**Hand-over after the visit: robot arm for carton palletising**

The customer packs dry food in four halls and runs its machines itself, with its own fitters and its own repair budget. It wants a long-reach jointed robot arm that takes cartons from a conveyor and stacks them on pallets standing all round it. Cartons always hang level under the gripper.

- **Load, gripper included:** 20 kg at 2.1 m from the base axis, 40 kg within 1.1 m.
- **Pace:** six cartons a minute, with a half turn between conveyor and pallet. A carton must land within 5 mm.
- **Mass:** at most 100 kg on the stand, which is on castors.
- **Repair:** two fitters change a failed joint in an hour, without measuring the arm in again. They lift no more than 30 kg at a time.
- **Safety:** the load must stay up when power fails. With the drives dead, someone at the cabinet must still be able to free a trapped person. A floor scanner guards the cell.
- **Surroundings:** flour dust and damp wiping, IP54. Nothing may hang outside the arm that cartons could catch.

Given interfaces:

- **Stand:** flat top, eight M12 on a 234 mm circle, two 10 mm pins on the same circle.
- **Gripper:** ISO 9409-1-50-4-M6.
- **Cabinet:** 48 V DC, 3 kW mean, 80 A fuse, two safe-torque-off channels, and a small battery-backed 48 V supply.

We expect to sell 150 arms a year at about €40,000, so the arm should leave our works for under €20,000. We are a machining and assembly shop that buys in castings and mouldings. Our mill's vise opens to 170 mm, and tooling for the whole product may cost €25,000, so production dies for metal are out.

**Design reasoning**

**What the load asks of the joints**

I set the links at 1165 and 1035 mm, 2200 mm stretched, so that 2.1 m is reached with the elbow still bent. At full stretch the 20 kg load puts 20 × 9.81 × 2.2 = 432 Nm on the shoulder. The arm's own weight adds an estimated 502 Nm, for about 934 Nm in all. The 40 kg load at 1.1 m gives the same 432 Nm, with the arm folded.

The elbow has a different worst case: 40 kg with the forearm level. That is 40 × 9.81 × 1.035 = 406 Nm, plus an estimated 130 Nm of its own weight, or 536 Nm.

**Five axes, in pieces that two people can lift**

A gantry covering a 2.1 m circle needs beams over 4.2 m square, which no castored stand carries. A jointed arm it is.

Level cartons need base, shoulder, elbow, wrist and tool axes. A sixth drive of about 4.5 kg at the wrist would cost 4.5 × 9.81 × 2.2 = 97 Nm at the shoulder, most of its reserve, and buy tilting that nobody asked for.

Driving the elbow by belt from the shoulder would save some 14 × 9.81 × 1.165 = 160 Nm. It would also tie two joints and a link together, and a failed joint could no longer be changed alone. So each joint is a closed drive with its own motor, gear, brake and electronics. The heaviest is estimated at about 23 kg.

The tubes run beside each other, their axes 201 mm apart. The elbow may fold to 150°, where the wrist axis is still 1035 × sin 30° = 517 mm from the upper tube's line. It can't fold flat, because the tool drive stands only 57 mm to the side of the upper tube's axis and would strike it. The side steps leave the tool axis 189 mm beside the base axis, which the controller allows for.

**Torque, speed and holding**

A 160:1 planetary gear needs several stages, and 3 arc minutes of play would already be 1.9 mm at 2.2 m. Strain-wave gears have next to no play and leave the middle free for cables. With 75% efficiency:

- **Base and shoulder:** 8.8 × 160 × 0.75 = 1056 Nm, rated 1050, peak 1500. Speed is 1900 / 160 = 11.9 rpm, rated 70°/s.
- **Elbow:** 4.4 × 160 × 0.75 = 528 Nm, rated 525, peak 840, at 90°/s.
- **Wrist:** rated 120 Nm at 170°/s. That lets 40 kg sit 120 / 392 = 0.31 m off its axis.
- **Tool:** rated 60 Nm at 180°/s.

The housings are shut and uncooled, so I check the pull in the air gap. At 1050 Nm the shoulder's Ø94.8 × 40 rotor carries 8.75 / (2π × 0.0474² × 0.04) = 15.5 kPa, which I expect it to bear for long. At their ratings the elbow carries about 24 kPa and the wrist 20, which they bear only for a time.

Spring-applied brakes sit on the motor shafts. The shoulder's holds 12 × 160 = 1920 Nm and the elbow's 6 × 160 = 960 Nm. The battery-backed supply feeds logic and brakes through diodes, so one brake can be lifted while the motor bridges stay dead.

Each output turns in one crossed roller bearing. The base's has the worst duty: 934 Nm of tilt over its 165 mm roller circle is 2 × 934 / 0.165 = 11.3 kN, 18 kN at the shoulder's 1500 Nm peak and 23 kN at its brake's 1920 Nm. Its maker's moment rating must confirm the choice.

**Couplings that open from the side**

An ordinary screwed flange would hide its screws under the drive that stands on it. I use cone flanges drawn together by a split clamp ring, with two tangential screws reached from outside. At the largest coupling, 934 Nm tries to part the faces with 4 × 934 / 0.164 = 23 kN, the 1500 Nm peak with 37 kN and the brake's 1920 Nm with 47 kN. Two M8 screws working over 15° flanks resist this; friction in the wedge has to be tested.

Two 8 mm dowels take the twist. At 1500 Nm each carries 1500 / (2 × 0.0718) = 10.4 kN, or 208 MPa in shear. The elbow's 6 mm dowels bear more: 840 / (2 × 0.055) = 7.6 kN each at its peak, or 270 MPa. Emergency stops on the brakes bring 266 and 309 MPa. The ISO 2338 pins drawn are unhardened and could yield, so they must become hardened ISO 8734 ones, and then be tested. They are spaced unevenly, so a module fits one way only. Dowels and pilot meet before the connector in the middle does. Each drive is zeroed on a gauge at those dowels, and its board keeps that zero.

**Links: stiffness sets the tubes**

The upper tube is Ø156 with a 4 mm wall, the forearm Ø114 with 3 mm, both in 6061. Where the upper tube is turned to Ø155 for its joint, 934 Nm gives only 15 MPa. Sag matters more: under 20 kg the two tubes bend about 2.2 mm at the wrist. An encoder on each output sees the gear's wind-up; it can't see the tubes bend.

The rounded corners are A356 sand castings with 9 mm walls. Milling the upper one from solid would start from a 26 kg block. A hand hole gives access to plug and wiring, under a moulded ABS cover with a 3 mm wall and 1° of draft on its screw bosses. Tubes are bonded and pinned at both ends, so castings and flanges need no welding.

**Machining 150 sets a year**

Almost everything else is round and turned. Barrels come from 6061 bar in two chuckings. The feet are turned, then a ball mill sweeps the saddle. The largest foot is 205 mm wide and the vise takes 170, so it has four holes for bolting to a fixture. The largest barrels, caps and outer bearing rings, the mounting plate and the upper corner are too wide as well, and their fixtures have still to be designed. Output flanges are 7075. Motor shafts are 42CrMo4, ground at the bearings and cam.

Five drives share two sets of motor bearings, encoders and boards, and their brakes come in two outer sizes, which serves the cost aim through larger batches and fewer spares.

**Cables inside, and the price of that**

Leads outside would catch cartons, so they run through a tube on each drive's axis. In the base they have 191 mm in which to take ±180°, far too short for a jacketed cable. They are loose cores no thicker than 1.8 mm, laid in an open helix and clamped at both ends. Shear at a core's skin is 0.9 × π / 191 = 1.5%. Their flex life is the least certain thing in the arm, and needs a twisting test before release.

The motors' peaks add up to 52 + 52 + 35 + 18 + 10 = 167 A against an 80 A fuse, so the controller must plan moves within the supply. A 30 A fuse in the forearm's corner guards the thinner wires beyond it.

**Building and mending it**

Stator, rotor and end shield go in from the rear; gear and output from the front. Brake, encoders and board follow from the rear, then harness, foot and cap. The tool flange is clamped to its drive on the bench, and the modules are then clamped together from the base up.

A drive between two modules comes out with four clamp screws. Board, sensor plate and brake come off from the cap side without opening the greased gear. For the shoulder's brake the drive's foot must come off too, as it hides the way to the encoder rings' set screws. The base is the exception: its board leaves downwards, so the arm must first come off its stand.

**Check against the brief**

- **20 kg at 2.1 m:** to be tested. The drives have the torque, 934 Nm at 2.2 m against 1050 rated and 333 against 525 at the elbow, but the base bearing's moment rating and the strength of clamps and dowels are unproven.
- **40 kg within 1.1 m:** to be tested. With the forearm level, 536 Nm is over the elbow's rated 525, but only while it raises the load, and its peak is 840. Holding still takes at most 536 / 160 = 3.35 Nm of the motor's 4.4, as the gear's friction then helps. That is still 24 × 3.35 / 4.4 = 18 kPa in the air gap, perhaps too much for long in a shut housing; the brake can park it. The heat of the moving cycle is to be tested, and the gear's mean limit has to be checked at 536 Nm.
- **Six cartons a minute:** to be tested. Two half turns take 2 × 180 / 70 = 5.1 s of each 10 s, before acceleration.
- **Landing within 5 mm:** to be tested, once the give of corners, clamps, bearings and gears is added to the tubes' 2.2 mm.
- **All round:** met, ±180°.
- **Hard stops:** missed; only the controller limits travel. Base, shoulder and elbow need them, strong enough for a runaway arm and sprung, so that its blow doesn't shear the couplings' dowels; the base's must trail, to keep its full turn. Still to be worked out are the arm's energy at each joint, the springs' travel, and a place for the stops where no carton catches on them.
- **100 kg:** not shown yet. The budget is 78.6 kg, but adding up the pieces gives about 90 kg. The hard stops must fit in what is left, and the arm must be weighed.
- **30 kg lifts, one-hour change:** to be tested; the heaviest drive is budgeted at 23 kg, and comes to about 26 kg if it shares the arm's overrun. Beyond the shoulder are at least 90 − 2 × 26 = 38 kg, so to change shoulder or base the arm must also be parted at the elbow. Refitting without measuring in is to be tested too: dowel play alone allows 0.015 / 71.8 × 2200 = 0.46 mm either way at the gripper per large coupling.
- **Load held, person freed:** holding is met by the brakes' ratings, 1920 against 934 Nm and 960 against 536 Nm. Release on the backup supply is to be tested. Lifting the shoulder's or elbow's brake drops the arm on whoever is beneath, so their boards open these two only in short pulses while the cabinet's button is held. The pulses' length is to be set by test, so that the gripper sinks no more than 20 mm in each. Each arm comes with a 2 kN jack on a telescopic prop. Set under the forearm's wrist end before either brake opens, it carries 934 / 2.2 = 425 N for the shoulder's at full stretch and 536 / 1.035 = 518 N for the elbow's with the forearm level, and raises the arm pulse by pulse.
- **IP54:** to be tested. Caps and couplings have O-rings, outputs lip seals, corner covers sponge gaskets.
- **Nothing outside:** met for the harness, which runs inside from base to tool flange. Outside leads join it only at the base, at the supply socket and earth screw, and at the gripper's socket. That gives at most 0.6 A at 24 V, and there is no air line; the customer must say whether its gripper needs a hose.
- **Stand, gripper and cabinet interfaces:** met for stand and gripper, whose hole patterns are drawn as given. Whether six cartons a minute fit within the cabinet's 3 kW and 80 A has to be worked out.
- **Floor scanner:** open. It must trip both torque-off channels, and its field has to be set from the arm's measured stopping distance.
- **Standing firm:** missed. Arm and load have their common centre of gravity up to 934 / (110 × 9.81) = 0.87 m off the base axis, which can tip a stand on castors. It must be bolted to the floor, and the customer has to agree to that. The anchors have still to be worked out from the stand's footprint, for the shoulder brake's 1920 Nm in an emergency stop and for a runaway arm's blow on its hard stops.
- **€20,000 and €25,000 of tooling:** not costed; quotes must settle both before release. Shared internals, sand castings, simple mould tools, five axes and torque read from motor current instead of sensors all serve it.

The model that follows has neither the hard stops nor the stand's anchors yet, nor the hardened dowels, the jack and the boards' pulsed opening of the brakes. All of these hold up its release, as does the test of the brakes' pulses, because people could be hurt.

design.py (build123d, millimetres) builds the pieces and their assembly, and ends with product, the parts list, where each made piece names the folder of its shop programs. Its other words: bodies: what moves as one, the first standing still; joins: how the copies of a body hold; joints: a tree, each at 0 in the pose drawn; couples: gears, screws, belts and cables; cables: drawn only; order: each copy with the way it comes from, and how far; show: about six seconds of the product at work; stands: false if it is held, hung or bolted down; mounted: what a wall, door or bench holds; yearly: how many are made in a year; spec: the ratings, loads, sizes and flows of such a product; drives: what moves each axis; tools: tool points with their payload. Part 1 of 3:

FILE: design.py
"""Long-reach modular robot arm: five drive modules in four sizes and two tube links, joined by V-band clamps."""
import math
from collections import defaultdict, namedtuple
from dataclasses import dataclass
from functools import cache

from build123d import *


# ---------------------------------------------------------------- the arm
REACH = 2038
SHOULDER_HEIGHT = 415
UPPER_ARM, FOREARM = 1165, 1035  # axis to axis
UPPER_RISE = 26  # degrees above level
FOREARM_FALL = math.degrees(math.acos((REACH - UPPER_ARM * math.cos(math.radians(UPPER_RISE))) / FOREARM))
TURN, SHOULDER_SWING, ELBOW_SWING = 180, 110, 150  # each way; the shoulder from upright, the elbow from straight

# ---------------------------------------------------------------- fits and edges
EDGE, FINE, LEAD = 0.5, 0.3, 0.8  # broken edge, small broken edge, lead-in
GAP = 1  # on each side of a clamp ring
SLIP, BOND, PRESS = 0.04, 0.02, 0.01  # play of a seat; of a bonded bearing ring; interference of a ground k5 journal
CENTRE = 0.01  # play of the seats that centre output bearing, gear and end shield; each is gauged to IT6
CAM_PLAY, TUBE_PRESS = 0.005, 0.05  # of the wave generator on its ground seat; interference of the sensing tube in its flange
FLAT_PLAY = 0.2  # across the flats in wave generator and brake disc, which their round seats centre
NIP = 0.4  # a bearing ring stays clear of its seat, and so clamps a race that is 0.12 narrow between faces that are 0.1 off
TUBE_PLAY, TUBE_SKIM = 0.3, (1, 1.2)  # bond line round a tube's turned end; what turning takes off the drawn tube's skin and bore; on the diameter
FLANK = 15  # degrees, cone flanges and clamp grooves
CLAMP_SPLIT, CLAMP_ROOM, CLAMP_ROOT = 2, 1.5, 1  # closing gap; room round neck and rim, on the diameter; radius in the groove
PILOT_WALL, PILOT_PLAY, DOWEL_PLAY = 2.5, 0.12, 0.03
DOWEL_ANGLES = (90, 250)  # uneven, so that a coupling closes one way only
SPIGOT_LENGTH, SPIGOT_STEP, O_RING, O_RING_GROOVE = 7, 6, 2, (2.6, 1.5)  # seat of a cap; the groove's width and depth
CAP_SEAM = 0.4  # a cap's rim stays clear of its barrel, so that its screws draw it onto the posts
FACE_RING, FACE_GROOVE = 1.5, (2, 1.15)  # O-ring in a coupling face; its groove's width and depth
RACE_RING, RACE_GROOVE, RIM_PLAY = 1, (1.35, 0.75), 0.1  # O-ring on the outer bearing ring's nose; its rebate; play of that ring's rim
GROMMET_LIP, GROMMET_NECK, GROMMET_KEY = 1.5, 4.5, (2.4, 135)  # under and over a board's middle hole; diameter and direction of its nib
BAND = (4, 1, 3.5)  # the clamp round a grommet's neck: width, thickness and size of its ratchet
NUT_LEAD, SOCKET_PLAY = 1.5, 0.5  # from the shaft nut's grip to its seal; room round a connector's shell
PAD_SQUEEZE, NECK_SQUEEZE = 1, 1  # thermal pad, in its thickness; grommet's neck, in its diameter
GLAND_SQUEEZE, GLAND_PRESS = 1, 0.4  # in its length; in its diameter
BOSS_PILOT, WAVE_WASHER, LIP, AIR = 2, 0.7, 1.5, 0.5  # flexspline recess, washer as fitted, retaining lips, encoder gap
RING_NOSE, SHIELD_PILOT = 2, 4  # length of the outer bearing ring's nose; how far the end shield enters the barrel
BRAKE_DISC, BRAKE_AIR, BRAKE_FLOAT = (2, 2.5), 0.1, 1  # the disc's depth and thickness; on each side its air gap, and its hub's free travel
ROTOR_SPOOL = (7.5, 6, 3.5)  # the largest rotor: magnets with their yoke, web and hub
BOSS_PIN_ANGLES = (45, 135, 225, 315)  # between the flexspline's screws
RELIEF = (1.3, 0.4)  # at a ground shoulder: width, and depth on the diameter
BOARD = 1.6
PILLAR_ANGLES = (51, 129, 231, 309)  # from the foot; the cap's screws stand over them
SHIELD_ANGLES = (27, 153, 207, 333)
BRAKE_ANGLES = (40, 160, 280)
HARNESS_WAY, MOTOR_WAY, BRAKE_WAY, ENCODER_WAY = 0, 90, 180, 270  # where leads pass the sensor plate
MOTOR_HEAD, OUTPUT_HEAD = (243, 22), (305, 32)  # reading heads: middle and half span, degrees
BEND = 3.05  # bend radius of a cable, in diameters
GRIP = 0.85  # the holes of grommet and gland, as a part of their lead's diameter

# Metric screws: coarse pitch, clearance hole, head diameter (ISO 4762) and key.
Metric = namedtuple("Metric", "pitch clear head key")
METRIC = {
    2: Metric(0.4, 2.4, 3.8, 1.5), 2.5: Metric(0.45, 2.9, 4.5, 2), 3: Metric(0.5, 3.4, 5.5, 2.5),
    4: Metric(0.7, 4.5, 7, 3), 5: Metric(0.8, 5.5, 8.5, 4), 6: Metric(1, 6.6, 10, 5),
    8: Metric(1.25, 9, 13, 6), 10: Metric(1.5, 11, 16, 8), 12: Metric(1.75, 13.5, 18, 10),
    14: Metric(2, 15.5, 21, 12),
}
SUNK_HEAD = 2.24  # ISO 10642 head, in diameters

Ring = namedtuple("Ring", "bore d w")
Bolts = namedtuple("Bolts", "m length circle count", defaults=(0, 1))
Pin = namedtuple("Pin", "d length")
Block = namedtuple("Block", "length width height")
Gear = namedtuple("Gear", "size ratio d w cup length wall boss spline_bolts boss_bolts boss_pin pin_circle backing grams")
Plug = namedtuple("Plug", "length width height poles amps pitch hole entry", defaults=(0, 0, 0))  # mated; entry: height of a lead from the side
Seat = namedtuple("Seat", "kind angle radius aside at_cap")  # a plug's place on a drive board, and whether it faces the cap
POWER, MOTOR, BUS, SIGNAL = range(4)
LEADS = {"plus": "red rubber", "minus": "black rubber", "earth": "#a9c417 rubber", "bus": "green rubber"}  # the harness
Lay = namedtuple("Lay", "radius pitch angles")  # the loose helix in a sensing tube, and where each lead leaves the grommet
Pad = namedtuple("Pad", "length width at")  # under the bridge's transistors and shunts
# A coupling's connector. back and front: the socket's ends, under and over the coupling face; plug_back: the plug's far end;
# lugs: the radii of its two screws, which differ, as a key; exit: how far off the axis the leads leave the plug.
Coupler = namedtuple("Coupler", "name d nose engagement back front plug_back lug lugs screw exit gland leads contacts grams")
Motor = namedtuple("Motor", "d bore stack length rotor_bore newton_metres rpm watts grams")
Clamp = namedtuple("Clamp", "w cone neck rim pilot dowel screw seat")
Cap = namedtuple("Cap", "length end edge wall floor")
Foot = namedtuple("Foot", "height root tip screw across rows dowel dowels_at wing")
Thread = namedtuple("Thread", "d pitch start end male")


@dataclass(frozen=True)
class Kit:
    """Bearings, brake, encoders and electrics that two neighbouring drive sizes share."""
    name: str
    codes: tuple  # motor bearing, sensing tube bearing
    bearing: Ring
    tube_bearing: Ring
    seal: Ring  # runs on the cam sleeve
    nut: Ring
    nut_pitch: float
    nut_flats: float
    tube_seal: Ring  # in the nut
    track: Ring  # hardened sleeve for that seal, on the sensing tube
    hub: float  # seats of wave generator and brake disc
    shaft_bore: float
    tube: Ring  # sensing tube as drawn; w is the length of its seat in the output flange
    shield: float
    brake: Ring
    brake_bolts: Bolts
    motor_ring: Ring
    output_ring: Ring
    set_screws: tuple  # of both encoder rings
    head: float  # thickness of a reading head
    head_screws: tuple
    board: Ring
    plate: float
    spacer: float
    pillar: Bolts  # length: the cap's screw
    pillar_d: float  # thick, as the pillars lead the bridge's heat to the housing
    stud: Bolts  # under a pillar
    post_flats: float
    pad: Pad
    pad_screws: tuple  # keep the board flat on its pad, where the posts stand far apart
    notch: tuple  # width and inner radius of the cable notches
    board_notches: dict  # width and inner radius, by direction
    plugs: tuple  # power, motor, bus and signal
    seats: dict
    wires: tuple  # power or earth lead, phase wire, bus cable, signal lead
    lay: Lay
    socket_depth: float  # recesses of the coupling faces, on whose floors the connectors' lugs lie
    plug_depth: float
    lens: float
    amps: float  # what wires and couplings carry for good, and the fuse ahead of them

    def __hash__(self):
        return hash(self.name)


LARGE = Kit(
    name="Large", codes=("6808", "6705"), bearing=Ring(40, 52, 7), tube_bearing=Ring(25, 32, 4), seal=Ring(45, 52, 4),
    nut=Ring(35, 48, 6), nut_pitch=1.5, nut_flats=46, tube_seal=Ring(30, 37, 4), track=Ring(25, 30, 17),
    hub=37, shaft_bore=28, tube=Ring(21, 26, 11.5), shield=8, brake=Ring(45, 92, 18), brake_bolts=Bolts(4, 25, 82),
    motor_ring=Ring(34, 64, 4), output_ring=Ring(25, 42, 4), set_screws=(Bolts(2.5, 12), Bolts(2.5, 8)),
    head=3, head_screws=(Bolts(2.5, 12), Bolts(2.5, 8)),
    board=Ring(22, 142, BOARD), plate=5, spacer=3, pillar=Bolts(4, 12, 130), pillar_d=18, stud=Bolts(4, 16), post_flats=7,
    pad=Pad(72, 23, 38.5), pad_screws=((-13, 18.5), (13, 18.5)), notch=(44, 53),
    board_notches={HARNESS_WAY: (42, 62), MOTOR_WAY: (56, 67), BRAKE_WAY: (56, 67), ENCODER_WAY: (56, 67)},
    plugs=(Plug(9, 9, 25, 1, 120, 11, 5.2, 21), Plug(27, 10, 14, 3, 70, 9, 3.6, 10), Plug(16, 5, 7.5, 10, 1), Plug(11, 5, 7.5, 6, 1)),
    seats={  # all toward the open end, as the base's board lies deep in its barrel
        **{f"{lead} {way}": Seat(POWER, HARNESS_WAY, radius, aside, True)
           for way, radius in (("in", 42.5), ("out", 28)) for lead, aside in (("plus", 11), ("minus", 0), ("earth", -11))},
        "bus in": Seat(BUS, HARNESS_WAY, 47, -25.5, True), "bus out": Seat(BUS, BRAKE_WAY, 26, 0, True),
        "motor": Seat(MOTOR, MOTOR_WAY, 54.5, 0, True), "brake": Seat(SIGNAL, BRAKE_WAY, 56, 0, True),
        "motor encoder": Seat(SIGNAL, ENCODER_WAY, 56, -7.5, True), "output encoder": Seat(SIGNAL, ENCODER_WAY, 56, 7.5, True)},
    wires=(5.3, 3.2, 3, 2),  # 10 mm2 in seven loose cores, and 4 mm2; FEP
    lay=Lay(6.3, 55, {"minus": 0, "plus": 90, "bus": 180, "earth": 270}), socket_depth=22, plug_depth=10, lens=14, amps=80,
)
SMALL = Kit(
    name="Small", codes=("6804", "6701"), bearing=Ring(20, 32, 7), tube_bearing=Ring(12, 18, 4), seal=Ring(24, 32, 4),
    nut=Ring(17, 26, 4), nut_pitch=1, nut_flats=24, tube_seal=Ring(15, 21, 3), track=Ring(12, 15, 12),
    hub=19, shaft_bore=14, tube=Ring(9, 13, 12), shield=5.5, brake=Ring(24.5, 48, 12), brake_bolts=Bolts(2.5, 16, 42),
    motor_ring=Ring(17, 36, 3.5), output_ring=Ring(12, 24, 3.5), set_screws=(Bolts(2, 8), Bolts(2, 5)),
    head=2.5, head_screws=(Bolts(2, 10), Bolts(2, 6)),
    board=Ring(10, 70, BOARD), plate=5, spacer=3, pillar=Bolts(3, 10, 60), pillar_d=10, stud=Bolts(3, 10), post_flats=5.5,
    pad=Pad(29, 11, 19.5), pad_screws=(), notch=(28, 25.5), board_notches={},
    plugs=(Plug(4.6, 4.6, 14.5, 1, 40, 4.8, 2.2, 12.6), Plug(13, 5, 14, 3, 20, 4.25, 1.8), Plug(7, 4, 4.5, 10, 1, 1), Plug(8, 4, 4.5, 6, 1)),
    seats={  # the board stands clear of its barrel, so that its rim is open all round
        **{f"{lead} in": Seat(POWER, HARNESS_WAY, 29, aside, False) for lead, aside in (("plus", -1.25), ("minus", -6.25), ("earth", -11.25))},
        **{f"{lead} out": Seat(POWER, BRAKE_WAY, 21, aside, True) for lead, aside in (("plus", 1), ("minus", 6), ("earth", 11))},
        "bus in": Seat(BUS, HARNESS_WAY, 29, 6.75, False), "bus out": Seat(BUS, BRAKE_WAY, 20, -6.75, True),
        "motor": Seat(MOTOR, MOTOR_WAY, 29, -4.75, False), "brake": Seat(SIGNAL, MOTOR_WAY, 29, 7.25, False),
        "motor encoder": Seat(SIGNAL, ENCODER_WAY, 29, -5.75, False), "output encoder": Seat(SIGNAL, ENCODER_WAY, 29, 5.75, False)},
    wires=(2.6, 1.6, 3, 1),  # 2.5 mm2 in seven loose cores, and 1 mm2; FEP
    lay=Lay(2.6, 30, {"bus": 65, "plus": 155, "minus": 245, "earth": 335}), socket_depth=11, plug_depth=8, lens=6, amps=30,
)
PAD_SCREW = Bolts(3, 10)

# Hybrid inserts of the M40, M23 and M17 classes in metal shells. Dowels and pilot are longer than the nose, and meet first.
M40 = Coupler("Large", 34, 29, 8, 30, 4, 30, 3, (21, 24), Bolts(3, 8), 8, Pin(28, 9), tuple(LEADS), "2 x 80 A, earth and 10 signals", 75)
M23 = Coupler("Small", 21, 18, 6, 17, 5, 22, 2.5, (15, 18), Bolts(2.5, 8), 7, Pin(16, 8), tuple(LEADS), "2 x 30 A, earth and 10 signals", 22)
M17 = Coupler("Tool", 16, 13, 6, 13, 2, 13, 2.5, (12, 15), Bolts(2.5, 8), 0, Pin(13, 6.5), ("earth", "bus"), "earth and 10 signals", 10)


@dataclass(frozen=True)
class Size:
    """One size of drive. Its axis is z, the output looks up, the foot lies toward +x; depths run down from the barrel's mouth."""
    d: float
    length: float
    cap: Cap
    clamp: Clamp
    foot: Foot
    kit: Kit  # from here on the inside
    coupler: Coupler  # in its output
    gear: Gear
    motor: Motor
    brake_torque: float  # enough for the static load, and less than would harm the gear in an emergency stop
    race: Ring  # crossed roller bearing; screwed rings clamp both races
    race_grams: float
    race_at: float
    throat: float  # shoulder behind its outer race
    seal: Ring  # of thin section, turned to size by a seal maker
    outer_bolts: Bolts
    inner_bolts: Bolts
    lock: float  # thickness of the inner bearing ring
    winding_room: float  # behind the stator; the elbow's sets its encoders clear of the barrel
    shield_d: float
    shield_bolts: Bolts
    duct: tuple  # width, height and radius of the harness duct
    pocket: tuple  # width and depth of the pockets round the stator
    rating: tuple  # rated N m (motor x ratio x 0.75, within the gear's mean limit), the gear's repeated peak, degrees a second

    def __post_init__(self):
        kit, at = self.kit, {}
        at["name"] = f"D{self.d}"
        at["middle"] = self.length / 2
        at["plane"] = self.clamp.w / 2 + GAP  # the output's coupling face, above the mouth
        at["flange_root"] = self.clamp.rim + (self.clamp.cone - self.clamp.neck) / 2 * math.tan(math.radians(FLANK))
        at["pilot_height"], at["dowel_height"] = kit.plug_depth - 1, kit.plug_depth + 1  # above that face
        at["ring_d"] = math.ceil(self.outer_bolts.circle + METRIC[self.outer_bolts.m].head)
        at["ring_at"] = self.race_at - RING_NOSE + NIP  # the step that the outer ring is screwed to
        at["race_end"] = self.race_at + self.race.w
        at["hub_end"] = at["race_end"] + self.lock + EDGE
        at["boss_at"] = at["hub_end"] - BOSS_PILOT
        at["floor"] = at["boss_at"] + self.gear.length  # the circular spline's seat
        at["cam_at"] = at["floor"] - 1 - self.gear.w
        at["track_end"] = at["cam_at"] - kit.nut.w - NUT_LEAD
        at["sleeve_at"] = at["cam_at"] + self.gear.w
        at["seal_at"] = at["floor"] + 1
        at["bearing_at"] = at["seal_at"] + kit.seal.w + 1
        at["wall_end"] = at["bearing_at"] + kit.bearing.w
        at["stator_at"] = at["wall_end"] + 1
        at["stack_at"] = at["stator_at"] + (self.motor.length - self.motor.stack) / 2
        at["seat"] = at["stator_at"] + self.motor.length + self.winding_room  # the end shield's seat
        at["rim"] = at["seat"] + SHIELD_PILOT
        at["end"] = max(self.length + SPIGOT_LENGTH, at["rim"])
        at["brake_at"] = at["seat"] + kit.shield
        at["rear_bearing_at"] = at["brake_at"] - LIP - WAVE_WASHER - kit.bearing.w
        at["motor_ring_at"] = at["brake_at"] + kit.brake.w + AIR
        at["output_ring_at"] = at["motor_ring_at"] + kit.motor_ring.w + AIR
        at["plate_at"] = at["output_ring_at"] + kit.output_ring.w + AIR + kit.head
        at["board_at"] = at["plate_at"] + kit.plate + kit.spacer
        at["spigot"] = self.d - SPIGOT_STEP
        at["room"] = at["spigot"] - 7
        at["post"] = round(self.length + CAP_SEAM + self.cap.length - self.cap.floor - at["board_at"] - BOARD, 1)
        self.__dict__.update(at)


D205 = Size(
    d=205, length=210, cap=Cap(65, 188, 12, 3, 3.8),
    clamp=Clamp(36, 171, 157, 8, 130, Pin(8, 20), Bolts(8, 35, 186), 15),
    foot=Foot(141, 205, 196, Bolts(8, 50), 30, (14, 30, 46), Pin(10, 18), (28, 66), (42, 92, 11)),
    kit=LARGE, coupler=M40, motor=Motor(140, 96, 38, 56, 57, 8.8, 1900, 1750, (2210, 860)), brake_torque=12,  # 15.5 kPa in its air gap, as rated
    gear=Gear(50, 160, 170, 22, 125, 62, 1, Ring(40, 80, 8), Bolts(8, 35, 150, 12), Bolts(14, 30, 60, 8), Pin(8, 20), 68, 4.5, (1650, 550, 1000)),
    race=Ring(150, 180, 13), race_grams=680, race_at=13, throat=171, seal=Ring(157, 172, 8),
    outer_bolts=Bolts(5, 16, 192, 12), inner_bolts=Bolts(5, 20, 140, 12), lock=9, winding_room=1, shield_d=157, shield_bolts=Bolts(4, 16, 149),
    duct=(24, 18, 81), pocket=(20.5, 48), rating=(1050, 1500, 70),
)
D164 = Size(
    d=164, length=170, cap=Cap(60, 152, 4, 3, 3.8),
    clamp=Clamp(32, 136, 122, 7, 98, Pin(6, 20), Bolts(6, 30, 149), 12),
    foot=Foot(119, 164, 156, Bolts(8, 45), 24, (14, 31), Pin(8, 16), (26, 50), (35, 73, 9)),
    kit=LARGE, coupler=M40, motor=Motor(104, 63, 29, 45, 43, 4.4, 2500, 1050, (1150, 300)), brake_torque=6,
    gear=Gear(40, 160, 135, 17, 100, 50, 1, Ring(32, 66, 6), Bolts(6, 30, 120, 12), Bolts(10, 25, 50, 8), Pin(6, 16), 56, 3, (850, 300, 550)),
    race=Ring(110, 145, 15), race_grams=750, race_at=13, throat=136, seal=Ring(122, 136, 8),
    outer_bolts=Bolts(4, 16, 153, 12), inner_bolts=Bolts(4, 16, 100, 12), lock=8, winding_room=7.5, shield_d=142, shield_bolts=Bolts(5, 16, 118),
    duct=(22, 14, 64), pocket=(18, 43), rating=(525, 840, 90),
)
D118 = Size(
    d=118, length=120, cap=Cap(55, 104, 6, 2.5, 3.3),
    clamp=Clamp(22, 94, 80, 4.5, 62, Pin(5, 16), Bolts(5, 22, 106), 9),
    foot=Foot(90, 118, 112, Bolts(5, 35), 14, (9, 19), Pin(6, 12), (17, 32), (22, 52, 7)),
    kit=SMALL, coupler=M23, motor=Motor(76, 44, 21, 34, 30, 1.4, 3500, 480, (460, 120)), brake_torque=1.5,
    gear=Gear(25, 120, 85, 10, 62, 32, 0.6, Ring(20, 41, 4.5), Bolts(4, 18, 75, 12), Bolts(6, 16, 30, 8), Pin(4, 10), 34, 0, (210, 70, 140)),
    race=Ring(70, 100, 13), race_grams=350, race_at=11, throat=92, seal=Ring(80, 92, 6),
    outer_bolts=Bolts(3, 12, 108, 8), inner_bolts=Bolts(3, 12, 61, 8), lock=6, winding_room=1, shield_d=96, shield_bolts=Bolts(4, 12, 86),
    duct=(14, 9, 46), pocket=(), rating=(120, 215, 170),
)
D88 = Size(
    d=88, length=87, cap=Cap(62, 77, 5.5, 2.5, 3.3),
    clamp=Clamp(24, 70, 63, 5, 49, Pin(4, 16), Bolts(4, 16, 78.5), 7),
    foot=Foot(72, 85, 82, Bolts(4, 30), 12, (10, 21), Pin(4, 8), (15, 25), ()),
    kit=SMALL, coupler=M17, motor=Motor(60, 35, 21, 31, 22, 0.81, 3790, 258, (290, 70)), brake_torque=1,
    gear=Gear(20, 120, 70, 7.5, 50, 27, 0.6, Ring(16, 33, 4), Bolts(3, 12, 62, 12), Bolts(5, 12, 24, 8), Pin(3, 10), 27, 0, (140, 45, 95)),
    race=Ring(60, 76, 8), race_grams=90, race_at=8, throat=71, seal=Ring(63, 71, 4),
    outer_bolts=Bolts(2.5, 8, 80.5, 8), inner_bolts=Bolts(3, 10, 52, 8), lock=5, winding_room=1, shield_d=75, shield_bolts=Bolts(3, 12, 69),
    duct=(12, 6.5, 34.5), pocket=(), rating=(60, 110, 180),
)
SIZES = (D205, D164, D118, D88)
STANDS_ON = {D205: D205, D164: D164, D118: D118, D88: D118}  # the coupling under each foot
FOOT_LAND, WING_FLOOR = 1, 6  # flat left on a saddle's tips; floor of its pockets
TIP_SLOPE, TIP_LEAD = 25, 4  # degrees at which a land runs down each side of a tip; how far short of the flat's end it begins
FIXTURE_HOLES = (54, 18)  # in the pockets' floors of the largest foot, which no vise takes: across and along
POCKET_ARC = (46, 88)  # start and sweep of the pockets round the stator
HUB_POCKET = (52, 16, 22, 150)  # two behind the largest output flange: radius, width, depth and sweep
KEY_HOLE = 9  # under the shoulder's foot, for the key of the encoders' set screws
FAULT_LENS = (5, 36, 2)  # the elbow's amber light: diameter, radius and angle from the foot


@dataclass(frozen=True)
class Link:
    """A rounded corner, a tube and a tube flange. In the corner, z points at the drive before it and x along the tube."""
    name: str
    before: Size
    after: Size
    length: float
    radius: float  # of the corner
    bend: float  # radius of its middle line
    seam: float  # from the corner point out to the cover's 45 degree seam
    collar: tuple  # diameter and place of the collar's edge, then of its end
    tube: Ring  # w: where it begins in the corner
    pin_at: float
    opening: tuple  # half axes of the hand hole
    cover_screws: tuple  # along and across at the tips, across at the sides
    flange: tuple  # diameter and thickness of the tube flange's collar
    flange_pin: float  # degrees round the tube, so that it lies at the back
    gate: tuple  # where the cover's gate lies in the seam, on the side that faces the floor

    def __post_init__(self):
        face = math.ceil(self.radius + 0.5)
        end = self.length - self.after.foot.height
        self.__dict__.update(face=face, plane=face + self.before.plane, end=end, lap=self.collar[3] - self.tube.w,
                             skin=self.tube.d - TUBE_SKIM[0], seat=self.tube.bore + TUBE_SKIM[1],
                             tube_length=end - self.after.plane - self.flange[1] - self.tube.w)


UPPER = Link("Upper", D205, D164, UPPER_ARM, 102, 45, 12, (197, 97, 168, 110), Ring(148, 156, 64), 93, (96, 72), (112, 30, 86), (161, 4), 0, (18, -95))
FORE = Link("Fore", D164, D118, FOREARM, 81.5, 36, 10, (144, 94, 128, 102), Ring(108, 114, 52), 75, (72, 54), (86, 24, 66), (119, 13), 180, (18, 75))
CORNER_WALL, CORNER_RIM, CORNER_SHOULDER, CORNER_WEB, CORNER_STOP, CORNER_FILLET = 9, 10, 11, 8, 8, 4
CORNER_DOME = 96  # the least room behind its web, for plug, board and fuse
COVER_WALL, COVER_BOSS, COVER_SEAT, COVER_SCREW, MOULD_DRAFT = 3, 10.5, 3, Bolts(3, 10), 1
GATE_POCKET = (12, 0.8)  # in the casting's seam, for the vestige of the cover's gate: diameter and depth
GASKET, GASKET_AT = (5, 2), 1  # width and thickness; how far it lies from the hand hole
RIB, RIB_DRAFT, RIB_SQUEEZE = 1.2, 0.6, 0.7  # the cover's sealing rib: its tip, its draft, and how far it sinks into the gasket
FLANGE_SPIGOT, FLANGE_WALL, FLANGE_WEB, FLANGE_PIN_AT = 45, 4.5, 7, 22
CORNER_PIN, FLANGE_PIN = Pin(6, 28), Pin(6, 8)
ID_BOARD, ID_BOARD_AT, ID_SCREW, ID_SPACER = Block(40, 20, BOARD), 28.5, Bolts(3, 10, 31), 3
ID_PLUGS = ((-7, 6.5), (7, 6.5))
BUNG = 15  # thickness of the foam that carries the harness in a tube's mouth
FUSE, FUSE_AT, FUSE_LUG, FUSE_SCREW = Block(26, 10, 33), (0, 29), (-18, 3), Bolts(3, 10)  # holder; its lug's place and thickness

# The base's underside
PLATE = Ring(150, 260, 14)  # the drive board comes out through its bore
BASE_COVER, BASE_COVER_AT = Ring(140, PLATE.bore - 0.1, 10), 0.6  # its rim; how far it lies above the stand
BASE_LENGTH = SHOULDER_HEIGHT - D205.foot.height - D205.plane - PLATE.w
BASE_POST = round(BASE_LENGTH + PLATE.w - BASE_COVER_AT - D205.cap.floor - D205.board_at - BOARD, 1)
BASE_ROOM = 159
BASE_HOLLOWS = ((188, 32, 78), (178, D205.rim + 1, BASE_LENGTH - 34))  # round the gear and round the brake: diameter, from and to
BASE_BOLTS, STAND_BOLTS = Bolts(12, 35, 180, 8), Bolts(12, 0, 234, 8)
BASE_DOWEL, EARTH_SCREW, EARTH_WASHER = Pin(10, 20), Bolts(6, 12, STAND_BOLTS.circle), Ring(6.4, 12, 1.6)
DIAMOND = (2.5, 30)  # the second pin under the base: width of its lands, and degrees at which its flanks fall away
DIAMOND_PRESS, DIAMOND_NECK = 0.02, 1  # oversize of its p6 shank, so that it can't turn; width of the grinding relief under its head
INLET, INLET_AT, INLET_FLAT, INLET_SCREW = Ring(32, 40, 30), D205.seat + 22.5, (60, 5), Bolts(3, 10, 50, 4)  # w: its barrel's length
INLET_FLANGE, INLET_BACK = (44, 3), 10  # side and thickness; how far its shell enters the barrel

# Tool face: ISO 9409-1-50-4-M6.
TOOL_DISC, TOOL_LENGTH, TOOL_BOSS, TOOL_PILOT = 31, 40, 63, Pin(31.5, 6)
TOOL_BOLTS, TOOL_PIN = Bolts(6, 11, 50, 4), Pin(6, 7)
TOOL_SOCKET, TOOL_SOCKET_AT, TOOL_SOCKET_FLAT, TOOL_LEAD_WAY = Ring(10, 13, 12), 21, (14, 3), Pin(M17.d + SOCKET_PLAY, 18)  # at the back of the rim

DOWN, UP = (Align.CENTER, Align.CENTER, Align.MAX), (Align.CENTER, Align.CENTER, Align.MIN)


# ---------------------------------------------------------------- sketches and holes
def section(*corners):
    """Half of a turned piece, from corners (diameter, z), (diameter, z, chamfer) or (diameter, z, 0, radius)."""
    with BuildSketch(Plane.XZ) as sketch:
        Polygon(*[(d / 2, z) for d, z, *_ in corners], align=None)
        for d, z, *edge in corners:
            if edge:
                corner = sketch.vertices().sort_by_distance((d / 2, z))[0]
                chamfer(corner, edge[0]) if edge[0] else fillet(corner, edge[1])
    return sketch.sketch


def ring_section(bore, d, w, edge=FINE):
    return section((bore, 0, edge), (d, 0, edge), (d, -w, edge), (bore, -w, edge))


def polar(radius, angle):
    return radius * math.cos(math.radians(angle)), radius * math.sin(math.radians(angle))


def on_circle(d, angles):
    return [polar(d / 2, angle) for angle in angles]


def evenly(bolts, first=0.5):
    """The places of a bolt circle; the first stands that part of a step from x."""
    return on_circle(bolts.circle, [(k + first) * 360 / bolts.count for k in range(bolts.count)])


def above(z):
    return Plane.XY.offset(z)


def below(z):
    """A face that looks down; x stays, y is mirrored."""
    return Plane((0, 0, z), (1, 0, 0), (0, 0, -1))


def flipped(spots):
    return [(x, -y) for x, y in spots]


@dataclass
class Holes:
    """Like holes that go in from a face: drilled, reamed or tapped, with a counterbore (diameter, depth) or a countersink."""
    name: str
    face: Plane
    spots: list
    d: float
    depth: float
    kind: str = "drilled"
    through: bool = False
    counterbore: tuple = ()
    countersink: float = 0

    @property
    def places(self):
        return [self.face.location * Pos(x, y) for x, y in self.spots]

    @property
    def core(self):
        """The drill's diameter and depth."""
        if self.kind != "tapped":
            return self.d, self.depth
        pitch = METRIC[self.d].pitch
        return round(self.d - pitch, 2), self.depth + (0 if self.through else 2 * pitch)

    def raised(self, height):
        return [place * Pos(0, 0, height) for place in self.places]


def tapped(name, face, spots, m, grip, room=math.inf, **more):
    """Tapped for a screw that goes grip deep; through, if the metal (room) ends before the drill would."""
    depth = round(grip + 1.5 * METRIC[m].pitch + 0.25, 1)
    through = depth + 2 * METRIC[m].pitch + 0.3 * m + 1 > room
    return Holes(name, face, spots, m, room if through else depth, "tapped", through, **more)


def drill(*patterns):
    """Cuts hole patterns from the piece that is being built."""
    for holes in patterns:
        with Locations(holes.places):
            for d, depth in sorted({(holes.d, holes.depth), holes.core, holes.counterbore} - {()}):
                Cylinder(d / 2, depth, align=DOWN, mode=Mode.SUBTRACT)
            if holes.countersink:
                Cone(holes.d / 2, holes.countersink / 2, (holes.countersink - holes.d) / 2, align=DOWN, mode=Mode.SUBTRACT)


def turned(outline, *patterns):
    """A piece that is revolved about z and then drilled."""
    with BuildPart() as part:
        revolve(outline, Axis.Z)
        drill(*patterns)
    return part.part


def notches(places, outside, radius):
    """Cable notches (angle, width, inner radius) in the rim of a disc."""
    with BuildSketch() as sketch:
        for angle, width, inner in places:
            with PolarLocations(inner, 1, angle):
                RectangleRounded(outside / 2 - inner + 2 * radius, width, radius, align=(Align.MIN, Align.CENTER))
    return sketch.sketch


# ---------------------------------------------------------------- couplings
def male_corners(s):
    """The face that a module offers to the next, at z = 0: socket recess, pilot and cone flange."""
    c, recess = s.clamp, s.clamp.pilot - 2 * PILOT_WALL
    return [(recess, -s.kit.socket_depth, 0, 1), (recess, s.pilot_height, FINE), (c.pilot - PILOT_PLAY, s.pilot_height, EDGE),
            (c.pilot - PILOT_PLAY, 0), (c.cone, 0, EDGE), (c.cone, -c.rim, EDGE), (c.neck, -s.flange_root)]


def female_corners(s):
    """The face that goes on it, at z = 0: plug recess, cone flange and the neck under the clamp."""
    c = s.clamp
    return [(c.pilot, s.kit.plug_depth, 0, 1), (c.pilot, 0, LEAD), (c.cone, 0, EDGE), (c.cone, c.rim, EDGE),
            (c.neck, s.flange_root), (c.neck, s.plane)]


def face_groove(s):
    """The O-ring's groove in the face that a module offers."""
    middle, width = s.clamp.neck + FACE_RING, FACE_GROOVE[0]
    with BuildSketch() as sketch:
        Circle((middle + width) / 2)
        Circle((middle - width) / 2, mode=Mode.SUBTRACT)
    return sketch.sketch


def dowel_spots(s):
    return on_circle((s.clamp.pilot + s.clamp.neck) / 2, DOWEL_ANGLES)


def lug_spots(coupler):
    near, far = coupler.lugs
    return [(near, 0), (-far, 0)]


def shell_hole(s):
    return s.coupler.d + SOCKET_PLAY


def male_holes(s, web):
    pin, screw = s.clamp.dowel, s.coupler.screw
    return [Holes("coupling dowels", above(0), dowel_spots(s), pin.d, pin.length - s.dowel_height + EDGE, "reamed"),
            tapped("socket screws", above(-s.kit.socket_depth), lug_spots(s.coupler), screw.m, screw.length - s.coupler.lug, web)]


def female_holes(s, web, place=Location()):
    pin, screw = s.clamp.dowel, s.coupler.screw
    face, floor = (Plane(place * below(z).location) for z in (0, s.kit.plug_depth))
    return [Holes("coupling dowels", face, flipped(dowel_spots(s)), pin.d + DOWEL_PLAY, s.dowel_height + 1, "reamed"),
            tapped("plug screws", floor, lug_spots(s.coupler), screw.m, screw.length - s.coupler.lug, web)]


def clamp_section(s):
    c, rise = s.clamp, CLAMP_ROOM / 2 * math.tan(math.radians(FLANK))
    half = [(s.d, c.w / 2, EDGE), (c.neck + CLAMP_ROOM, c.w / 2, EDGE), (c.neck + CLAMP_ROOM, s.flange_root - rise),
            (c.cone + CLAMP_ROOM, c.rim - rise, 0, CLAMP_ROOT)]
    return section(*half, *[(d, -z, *edge) for d, z, *edge in reversed(half)])


def clamp_face(depth, way=-1):
    """A plane of a clamp half, parallel to its split."""
    return Plane((0, -depth, 0), (1, 0, 0), (0, way, 0))


def clamp_holes(s):
    """One tangential screw passes through each half and is tapped into the other."""
    screw, r, split = s.clamp.screw, s.clamp.screw.circle / 2, CLAMP_SPLIT / 2
    return [Holes("screw hole", clamp_face(s.clamp.seat), [(r, 0)], METRIC[screw.m].clear, s.clamp.seat - split, through=True),
            tapped("thread", clamp_face(split, 1), [(-r, 0)], screw.m, screw.length - s.clamp.seat - split)]


def clamp_seat(s):
    """The notch that the screw's head sits in."""
    width = METRIC[s.clamp.screw.m].head + EDGE
    with BuildSketch() as sketch:
        with Locations(((s.clamp.screw.circle - width) / 2, 0)):
            SlotOverall(2 * width, width, align=(Align.MIN, Align.CENTER))
    return clamp_face(s.clamp.seat) * sketch.sketch


def clamp_half(s):
    with BuildPart() as part:
        revolve(clamp_section(s), Axis.Z)
        split(bisect_by=clamp_face(CLAMP_SPLIT / 2), keep=Keep.TOP)
        extrude(clamp_seat(s), s.d / 2, (0, -1, 0), mode=Mode.SUBTRACT)
        drill(*clamp_holes(s))
    return part.part


# ---------------------------------------------------------------- drive housings
def hollow(bore, d, start, end):
    """A wide groove in a bore, from its far end to its near one."""
    return [(bore, -end), (d, 2 - end), (d, -start - 2), (bore, -start)]


def bore_corners(s, gear_room=()):
    """A barrel's inside from the end shield's recess to the mouth: stator, motor bearing, seal, gear, output bearing."""
    kit, gear, stator = s.kit, s.gear, s.motor.d + SLIP
    lip, spline, mouth, rim = s.seal_at + kit.seal.w, s.floor - gear.w / 2, s.ring_d + 0.4, s.ring_d + RIM_PLAY
    heads_end = EDGE + s.outer_bolts.m
    return [
        (s.shield_d, -s.rim, EDGE), (s.shield_d, -s.seat),
        (stator, -s.seat, EDGE), (stator, -s.stack_at), (s.motor.d - 2, -s.stack_at), (s.motor.d - 2, -s.wall_end),
        (kit.bearing.d - PRESS, -s.wall_end, EDGE), (kit.bearing.d - PRESS, -s.bearing_at), (kit.seal.d - 2, -s.bearing_at),
        (kit.seal.d - 2, -lip), (kit.seal.d, -lip), (kit.seal.d, -s.seal_at, EDGE),
        (gear.cup + 4, -s.seal_at), (gear.cup + 4, -s.floor), (gear.d + CENTRE, -s.floor), (gear.d + CENTRE, -spline),
        (s.throat, -spline + s.throat - gear.d), *gear_room, (s.throat, -s.race_end, FINE), (s.race.d + CENTRE, -s.race_end),
        (s.race.d + CENTRE, -s.ring_at, FINE), (rim, -s.ring_at), (rim, -heads_end - LEAD), (mouth, -heads_end - FINE), (mouth, 0, FINE),
    ]


def barrel_section(s):
    (width, depth), groove = O_RING_GROOVE, s.length + 2
    rear = [(s.room, -s.end, FINE), (s.room, -s.rim)] if s.rim < s.end else []
    return section((s.d, 0, EDGE), (s.d, -s.length, FINE), (s.spigot, -s.length), (s.spigot, -groove),
                   (s.spigot - 2 * depth, -groove), (s.spigot - 2 * depth, -groove - width), (s.spigot, -groove - width),
                   (s.spigot, -s.end, EDGE), *rear, *bore_corners(s))


def outer_ring_flange(s):
    """How thick the outer ring is under its screws, whose heads end flush with its front."""
    return s.race_at - RING_NOSE - EDGE - s.outer_bolts.m


def drive_holes(s):
    ring, spline, shield = s.outer_bolts, s.gear.spline_bolts, s.shield_bolts
    return [tapped("outer ring screws", above(-s.ring_at), evenly(ring), ring.m, ring.length - outer_ring_flange(s)),
            tapped("circular spline screws", above(-s.floor), evenly(spline), spline.m, spline.length - s.gear.w),
            tapped("end shield screws", below(-s.seat), on_circle(shield.circle, SHIELD_ANGLES), shield.m, shield.length - s.kit.shield)]


def foot_place(s):
    """Where a foot lies on its barrel: z at the axis, y toward the output."""
    return Plane((s.foot.height, 0, -s.middle), (0, -1, 0), (-1, 0, 0)).location


def foot_spots(s):
    return [(side * s.foot.across, -row) for row in s.foot.rows for side in (-1, 1)]


def flank(s, out):
    """A plane over the barrel's foot side, out from the axis; its y runs toward the output."""
    return Plane((out, 0, -s.middle), (0, 1, 0), (1, 0, 0))


def saddle_holes(s):
    foot, spot = s.foot, s.foot.screw.m + 2
    level = math.floor(math.sqrt((s.d / 2) ** 2 - (foot.across + spot / 2) ** 2) * 2) / 2
    tip = foot.height - s.kit.plug_depth - foot.screw.length
    return [Holes("spot faces", flank(s, s.d / 2), foot_spots(s), spot, s.d / 2 - level),
            tapped("foot screws", flank(s, level), foot_spots(s), foot.screw.m, level - tip),
            Holes("foot dowels", flank(s, s.d / 2), [(0, y) for y in foot.dowels_at], foot.dowel.d, foot.dowel.length / 2 + EDGE, "reamed")]


def key_holes(s):
    """Where the barrel reaches past the encoder rings, a key gets to their set screws from under the foot."""
    depth = s.output_ring_at - AIR / 2
    return [Holes("key hole", flank(s, s.d / 2), [(0, s.middle - depth)], KEY_HOLE, (s.d - s.room) / 2 + 1, through=True)] * (depth < s.end)


def harness_bend(s):
    """The radius in the drive at which the harness turns to 45 degrees, just behind the foot's plug."""
    wire, _, bus, _ = s.kit.wires
    return round(s.foot.height - STANDS_ON[s].coupler.plug_back - BEND * max(wire, bus) * math.tan(math.radians(22.5)) - 0.1, 1)


def harness_run(s):
    """How far behind the foot's middle the harness meets the barrel, and the duct."""
    start = harness_bend(s) + STANDS_ON[s].coupler.exit
    return start - s.d / 2, start - s.duct[2]


def window(s):
    """The slot under the foot that lets the harness into the duct: its sketch and the radius of its floor."""
    (width, height, radius), (meets, turns) = s.duct, harness_run(s)
    front = max(meets - height / 2 - 1, s.floor + 2.5 - s.middle)  # a wall stays behind the gear's grease
    with BuildSketch() as sketch:
        with Locations((0, -front)):
            RectangleRounded(width, turns + 1.5 * height - front, min(width / 2 - 1, 7), align=(Align.CENTER, Align.MAX))
    return sketch.sketch, radius - height / 2


def duct(s):
    """The duct from the window back to the end shield, and the pockets round the stator: sketches with their depths from the shield's rim."""
    width, height, radius = s.duct
    with BuildSketch() as way:
        with Locations((radius, 0)):
            SlotOverall(width, height, rotation=90)
    cuts = [(way.sketch, s.rim - s.middle - harness_run(s)[1] - height / 2)]
    if s.pocket:
        with BuildSketch() as pockets:
            for start in (POCKET_ARC[0], POCKET_ARC[0] + 180):
                with BuildLine(mode=Mode.PRIVATE):
                    arc = CenterArc((0, 0), (s.motor.d + s.pocket[0]) / 2 + 5, start, POCKET_ARC[1])
                SlotArc(arc, s.pocket[0])
        cuts.append((pockets.sketch, s.pocket[1] + SHIELD_PILOT))
    return cuts


def barrel(s):
    slot, floor = window(s)
    with BuildPart() as part:
        revolve(barrel_section(s), Axis.Z)
        for sketch, depth in duct(s):
            extrude(above(-s.rim) * sketch, depth, (0, 0, 1), mode=Mode.SUBTRACT)
        extrude(flank(s, floor) * slot, s.d / 2, (1, 0, 0), mode=Mode.SUBTRACT)
        drill(*drive_holes(s), *saddle_holes(s), *key_holes(s))
    return part.part


def base_barrel_section():
    gear_room, brake_room = BASE_HOLLOWS
    return section((D205.d, 0, EDGE), (D205.d, -BASE_LENGTH, EDGE), (BASE_ROOM, -BASE_LENGTH, LEAD), *hollow(BASE_ROOM, *brake_room),
                   (BASE_ROOM, -D205.rim), *bore_corners(D205, hollow(D205.throat, *gear_room)))


def base_dowel_spots():
    return on_circle(BASE_BOLTS.circle, (90, 270))


def base_holes():
    bottom = below(-BASE_LENGTH)
    return [tapped("base screws", bottom, evenly(BASE_BOLTS), BASE_BOLTS.m, BASE_BOLTS.length - PLATE.w),
            Holes("base dowels", bottom, base_dowel_spots(), BASE_DOWEL.d, BASE_DOWEL.length / 2 + 1, "reamed")]


def inlet_holes():
    """The seat of the supply socket, at the back of the base; its hole also lets a key at the encoders' set screws."""
    outside = Plane((D205.d / 2, 0, -INLET_AT), (0, 1, 0), (1, 0, 0))
    flat = outside.offset(-INLET_FLAT[1])
    return [Holes("socket flat", outside, [(0, 0)], *INLET_FLAT),
            Holes("socket hole", flat, [(0, 0)], INLET.bore, (D205.d - BASE_HOLLOWS[1][0]) / 2 - INLET_FLAT[1] + 1.5, through=True),
            tapped("socket screws", flat, evenly(INLET_SCREW), INLET_SCREW.m, INLET_SCREW.length - INLET_FLANGE[1])]


def make_base_barrel():
    with BuildPart() as part:
        revolve(base_barrel_section(), Axis.Z)
        drill(*drive_holes(D205), *base_holes(), *inlet_holes())
    return part.part


def mounting_plate_section():
    return section((PLATE.bore, 0, LEAD), (PLATE.d, 0, EDGE), (PLATE.d, PLATE.w, 1), (PLATE.bore, PLATE.w, EDGE))


def mounting_plate_holes():
    top, clear, slip = above(PLATE.w), METRIC[STAND_BOLTS.m].clear, BASE_DOWEL.d + DOWEL_PLAY
    return [Holes("base screws", below(0), evenly(BASE_BOLTS), METRIC[BASE_BOLTS.m].clear, PLATE.w, through=True, countersink=SUNK_HEAD * BASE_BOLTS.m),
            Holes("base dowels", top, base_dowel_spots(), slip, PLATE.w, "reamed", True, countersink=BASE_DOWEL.d + 2 * EDGE),
            Holes("stand screws", top, evenly(STAND_BOLTS), clear, PLATE.w, through=True, countersink=clear + 2 * EDGE),
            Holes("stand dowels", top, on_circle(STAND_BOLTS.circle, (0, 180)), BASE_DOWEL.d, PLATE.w, "reamed", True, countersink=BASE_DOWEL.d + 2 * EDGE),
            tapped("earth screw", top, on_circle(EARTH_SCREW.circle, [45]), EARTH_SCREW.m, EARTH_SCREW.length, PLATE.w)]


def make_mounting_plate():
    return turned(mounting_plate_section(), *mounting_plate_holes())


def base_cover_groove():
    return (BASE_COVER.w - O_RING_GROOVE[0]) / 2 + 1


def base_cover_section():
    """Closes the base from below, as the caps close the other drives."""
    (bore, d, rim), (width, depth), groove, floor = BASE_COVER, O_RING_GROOVE, base_cover_groove(), D205.cap.floor
    return section((0, 0), (d, 0, FINE), (d, groove), (d - 2 * depth, groove), (d - 2 * depth, groove + width), (d, groove + width),
                   (d, rim, EDGE), (bore, rim, FINE), (bore, floor, 0, EDGE), (0, floor))


def base_cover_holes():
    return [cap_screws(LARGE, below(0), D205.cap.floor)]


def make_base_cover():
    return turned(base_cover_section(), *base_cover_holes())


def foot_top(s):
    return s.foot.height - round(math.sqrt((s.d / 2) ** 2 - (s.foot.tip / 2 - FOOT_LAND) ** 2))


def foot_section(s):
    on = STANDS_ON[s]
    return section((0, on.kit.plug_depth), *female_corners(on), (s.foot.root, on.plane, EDGE), (s.foot.tip, foot_top(s)), (0, foot_top(s)))


def tip_lands(s):
    """Two slopes that blunt the saddle's rim where it would run out in a feather edge."""
    top, (rise, run) = foot_top(s), polar(1, TIP_SLOPE)
    flat_end = math.sqrt((s.foot.tip / 2) ** 2 - (s.d / 2) ** 2 + (s.foot.height - top) ** 2)
    return [Plane((0, side * round(flat_end - TIP_LEAD), top), (1, 0, 0), (0, side * run, rise)) for side in (-1, 1)]


def foot_channel(s):
    """The slot that the harness climbs through, from the plug toward the rear."""
    width = s.duct[0]
    length = min(harness_run(s)[0] + width, STANDS_ON[s].clamp.pilot / 2 - 2) + width / 2
    with BuildSketch() as sketch:
        with Locations((0, width / 2)):
            SlotOverall(length, width, rotation=90, align=(Align.MAX, Align.CENTER))
    return sketch.sketch


def foot_wings(s):
    """A pocket under each tip of the saddle."""
    inner, outer, radius = s.foot.wing
    with BuildSketch() as sketch:
        Circle(outer)
        Rectangle(2 * inner, s.d, mode=Mode.SUBTRACT)
        fillet(sketch.vertices().filter_by(lambda v: abs(v.Y) > radius), radius)
    return sketch.sketch


def foot_holes(s):
    foot, on = s.foot, STANDS_ON[s]
    saddle = foot.height - s.d / 2
    return [*female_holes(on, saddle - on.kit.plug_depth + max(on.coupler.lugs) ** 2 / s.d + 1),
            Holes("foot screws", below(on.kit.plug_depth), flipped(foot_spots(s)), METRIC[foot.screw.m].clear,
                  saddle - on.kit.plug_depth + (foot.across + foot.screw.m) ** 2 / s.d + 1, through=True),
            Holes("foot dowels", above(saddle + EDGE), [(0, y) for y in foot.dowels_at], foot.dowel.d + DOWEL_PLAY,
                  foot.dowel.length / 2 + 2 * EDGE, "reamed")]


def plug_hole(s):
    """The plug's shell passes the foot's floor."""
    on = STANDS_ON[s]
    depth = math.ceil(s.foot.height - s.d / 2 + shell_hole(on) ** 2 / 4 / s.d + EDGE)
    return Holes("plug hole", below(0), [(0, 0)], shell_hole(on), depth, through=True)


def fixture_holes(s):
    (across, along), d, floor = FIXTURE_HOLES, METRIC[s.foot.screw.m].clear, s.kit.plug_depth
    spots = [(x, y) for x in (-across, across) for y in (-along, along)]
    return [Holes("fixture screws", below(floor), spots, d, s.plane + WING_FLOOR - floor, through=True)] * (s is D205)


def foot(s):
    with BuildPart() as part:
        revolve(foot_section(s), Axis.Z)
        with Locations((0, 0, s.foot.height)):
            Cylinder(s.d / 2, 2 * s.d, rotation=(90, 0, 0), mode=Mode.SUBTRACT)
        for land in tip_lands(s):
            split(bisect_by=land, keep=Keep.BOTTOM)
        if s.foot.wing:
            extrude(above(s.plane + WING_FLOOR) * foot_wings(s), s.d, (0, 0, 1), mode=Mode.SUBTRACT)
        extrude(foot_channel(s), s.d, (0, 0, 1), mode=Mode.SUBTRACT)
        drill(plug_hole(s), *foot_holes(s), *fixture_holes(s))
    return part.part


def cap_section(s):
    cap, mouth = s.cap, s.spigot + 0.1
    floor = cap.floor - cap.length
    return section((s.d, 0, FINE), (s.d - (s.d - cap.end) / 4, -cap.length / 2, 0, 4 * cap.length), (cap.end, -cap.length, 0, cap.edge),
                   (0, -cap.length), (0, floor), (cap.end - 2 * cap.wall, floor, 0, max(cap.edge - cap.wall, 2)),
                   (mouth, s.length - s.end - 1), (mouth, 0, LEAD))


def pillar_spots(kit):
    return on_circle(kit.pillar.circle, PILLAR_ANGLES)


def cap_screws(kit, end, floor):
    m = kit.pillar.m
    return Holes("cap screws", end, pillar_spots(kit), METRIC[m].clear, floor, through=True, countersink=SUNK_HEAD * m)


def cap_holes(s):
    end = below(-s.cap.length)
    holes = [cap_screws(s.kit, end, s.cap.floor), Holes("status light", end, [(0, 0)], s.kit.lens, s.cap.floor, "reamed", True)]
    if s is D164:
        holes.append(Holes("fault light", end, flipped([polar(*FAULT_LENS[1:])]), FAULT_LENS[0], s.cap.floor, "reamed", True))
    return holes


def cap(s):
    return turned(cap_section(s), *cap_holes(s))


# ---------------------------------------------------------------- made pieces inside a drive
def inner_ring_bore(s):
    return round(s.inner_bolts.circle - 3.2 * s.inner_bolts.m)


def gland_floor(s):
    """Under the coupling face."""
    return s.coupler.back + s.coupler.gland.length

def output_flange_section(s):
    kit, boss, hub, pilot = s.kit, s.gear.boss.d + CENTRE, s.race.bore - CENTRE, inner_ring_bore(s) - 2 * SLIP
    shoulder, step, recess, end, stop = (-s.plane - depth for depth in (s.race_at, s.race_end - NIP, s.boss_at, s.hub_end, sensing_tube_start(s)))
    tube, cable, gland, back = kit.tube_bearing.bore - BOND - TUBE_PRESS, kit.tube.bore + 1, s.coupler.gland.d, -s.coupler.back - FINE
    return section((cable, -gland_floor(s)), (gland, -gland_floor(s)), (gland, back, EDGE), (shell_hole(s), back), (shell_hole(s), -kit.socket_depth, EDGE),
                   *male_corners(s), (s.clamp.neck, shoulder, FINE), (hub, shoulder), (hub, step, EDGE),
                   (pilot, step), (pilot, end, EDGE), (boss, end, FINE), (boss, recess), (tube, recess, FINE), (tube, stop), (cable, stop))


def boss_pin_spots(gear):
    return on_circle(gear.pin_circle, BOSS_PIN_ANGLES)


def boss_pin_height(gear):
    """How far the spring pins stand out of the flange. The pilot alone centres the flexspline; they follow its holes, and back up its screws."""
    return gear.boss.w + gear.backing - EDGE


def output_flange_holes(s):
    gear, ring, web, recess = s.gear, s.inner_bolts, s.plane + s.boss_at - s.kit.socket_depth, below(-s.plane - s.boss_at)
    bolts, pin = gear.boss_bolts, gear.boss_pin
    return [*male_holes(s, web),
            tapped("inner ring screws", below(NIP - s.plane - s.race_end), evenly(ring), ring.m, ring.length - s.lock),
            tapped("flexspline screws", recess, evenly(bolts), bolts.m, bolts.length - gear.boss.w - gear.backing, web),
            Holes("flexspline pins", recess, boss_pin_spots(gear), pin.d, pin.length - boss_pin_height(gear) + EDGE)]


def hub_pockets(s):
    """Lie on their floor."""
    radius, width, depth, sweep = HUB_POCKET
    with BuildSketch() as sketch:
        for start in (0, 180):
            with BuildLine(mode=Mode.PRIVATE):
                arc = CenterArc((0, 0), radius, start, sweep)
            SlotArc(arc, width)
    return above(depth - s.plane - s.hub_end) * sketch.sketch


def output_flange(s):
    with BuildPart() as part:
        revolve(output_flange_section(s), Axis.Z)
        extrude(face_groove(s), FACE_GROOVE[1], (0, 0, -1), mode=Mode.SUBTRACT)
        if s is D205:
            extrude(hub_pockets(s), HUB_POCKET[2], (0, 0, -1), mode=Mode.SUBTRACT)
        drill(*output_flange_holes(s))
    return part.part


def race_ring_bore(s):
    return s.race.d - 2 * RACE_GROOVE[1]


def outer_ring_section(s):
    """Clamps the outer race and carries the output seal. Its rim centres it, an O-ring on its nose seals it, and its screws' heads lie in a rebate."""
    end, lip, nose, bolts = EDGE - s.race_at, s.seal.d - 4, s.race.d - 2 * SLIP, s.outer_bolts
    neck, groove = bolts.circle - METRIC[bolts.m].head - 1, end + RACE_GROOVE[0]
    return section((lip, 0, FINE), (neck, 0, FINE), (neck, -bolts.m), (s.ring_d, -bolts.m, FINE), (s.ring_d, end + RING_NOSE, FINE),
                   (nose, end + RING_NOSE), (nose, groove), (race_ring_bore(s), groove), (race_ring_bore(s), end, 0.2),
                   (s.seal.d, end, FINE), (s.seal.d, -LIP), (lip, -LIP))


def outer_ring_holes(s):
    bolts = s.outer_bolts
    return [Holes("screws", above(-bolts.m), evenly(bolts), METRIC[bolts.m].clear, outer_ring_flange(s), through=True)]


def outer_ring(s):
    return turned(outer_ring_section(s), *outer_ring_holes(s))


def inner_ring_section(s):
    """Clamps the inner race."""
    return ring_section(inner_ring_bore(s), (s.race.bore + s.race.d) // 2 - 2, s.lock)


def inner_ring_holes(s):
    bolts = s.inner_bolts
    return [Holes("screws", below(-s.lock), evenly(bolts), METRIC[bolts.m].clear, s.lock, through=True, countersink=SUNK_HEAD * bolts.m)]


def inner_ring(s):
    return turned(inner_ring_section(s), *inner_ring_holes(s))


def backing_ring_section(s):
    """Lies on the flexspline's boss where the screws' heads are as wide as that; its round edge keeps off the diaphragm."""
    gear = s.gear
    d = gear.boss_bolts.circle + METRIC[gear.boss_bolts.m].head + 1
    return section((gear.boss.bore, 0, FINE), (d, 0, 0, (d - gear.boss.d) / 2 + 1), (d, -gear.backing, FINE), (gear.boss.bore, -gear.backing, FINE))


def boss_holes(gear, depth, pin_play):
    return [Holes("screws", above(0), evenly(gear.boss_bolts), METRIC[gear.boss_bolts.m].clear, depth, through=True),
            Holes("pins", above(0), boss_pin_spots(gear), gear.boss_pin.d + pin_play, depth, through=True)]


def backing_ring_holes(s):
    return boss_holes(s.gear, s.gear.backing, 0.2)


def backing_ring(s):
    return turned(backing_ring_section(s), *backing_ring_holes(s))


def shaft_start(s):
    return s.cam_at - s.kit.nut.w - 1


def shaft_thread(s):
    return Thread(s.kit.nut.bore, s.kit.nut_pitch, 0, shaft_start(s) - s.cam_at - EDGE + 1.5 * s.kit.nut_pitch, True)


def shaft_flats(s):
    """Where the two flats for the wave generator and those for the brake disc begin and end."""
    top = shaft_start(s)
    return [(top - s.cam_at - EDGE, top - s.sleeve_at - EDGE), (top - s.rear_bearing_at - s.kit.bearing.w - EDGE, top - s.motor_ring_at)]


def shaft_journals(s):
    """Where the front journal, which also carries the cam sleeve, and the rear one begin and end."""
    (_, cam_to), (disc_from, _) = shaft_flats(s)
    return [(cam_to - RELIEF[0], shaft_start(s) - s.wall_end), (shaft_start(s) - s.rear_bearing_at, disc_from)]


def motor_shaft_section(s, grinding_stock=0):
    kit, top, thread = s.kit, shaft_start(s), shaft_thread(s)
    journal, shoulder, rotor = kit.bearing.bore + PRESS + grinding_stock, kit.bearing.bore + 3, s.motor.rotor_bore - SLIP
    (cam_from, cam_to), (disc_from, disc_to) = shaft_flats(s)
    relief, hub, ring = thread.d - 1.4 * thread.pitch, kit.hub - SLIP, kit.motor_ring.bore - SLIP
    cam, cam_neck = kit.hub - CAM_PLAY + grinding_stock, kit.hub - RELIEF[1]
    collar, magnets, end = top - s.wall_end, top - s.stack_at + 1, disc_to - kit.motor_ring.w
    rear = [(shoulder, magnets - s.motor.stack - 2)] if rotor > shoulder else []
    width, neck, back, lead = RELIEF[0], kit.bearing.bore - RELIEF[1], top - s.rear_bearing_at, 0.2 + grinding_stock / 2
    return section(
        (kit.shaft_bore, 0, FINE), (thread.d, 0, LEAD), (thread.d, thread.end), (relief, thread.end), (relief, cam_from),
        (cam, cam_from, lead), (cam, cam_to), (cam_neck, cam_to), (cam_neck, cam_to - width), (journal, cam_to - width, lead + FINE),
        (journal, collar + width), (neck, collar + width), (neck, collar),
        (shoulder, collar), (shoulder, collar - 1),
        (s.motor.rotor_bore + 3, collar - 1, FINE), (s.motor.rotor_bore + 3, magnets, FINE), (rotor, magnets),
        *([(rotor, rear[0][1], EDGE), *rear] if rear else []), (min(shoulder, rotor), back, FINE), (neck, back), (neck, back - width), (journal, back - width),
        (journal, disc_from, lead), (hub, disc_from), (hub, disc_to, FINE), (ring, disc_to), (ring, end, FINE), (kit.shaft_bore, end, FINE))
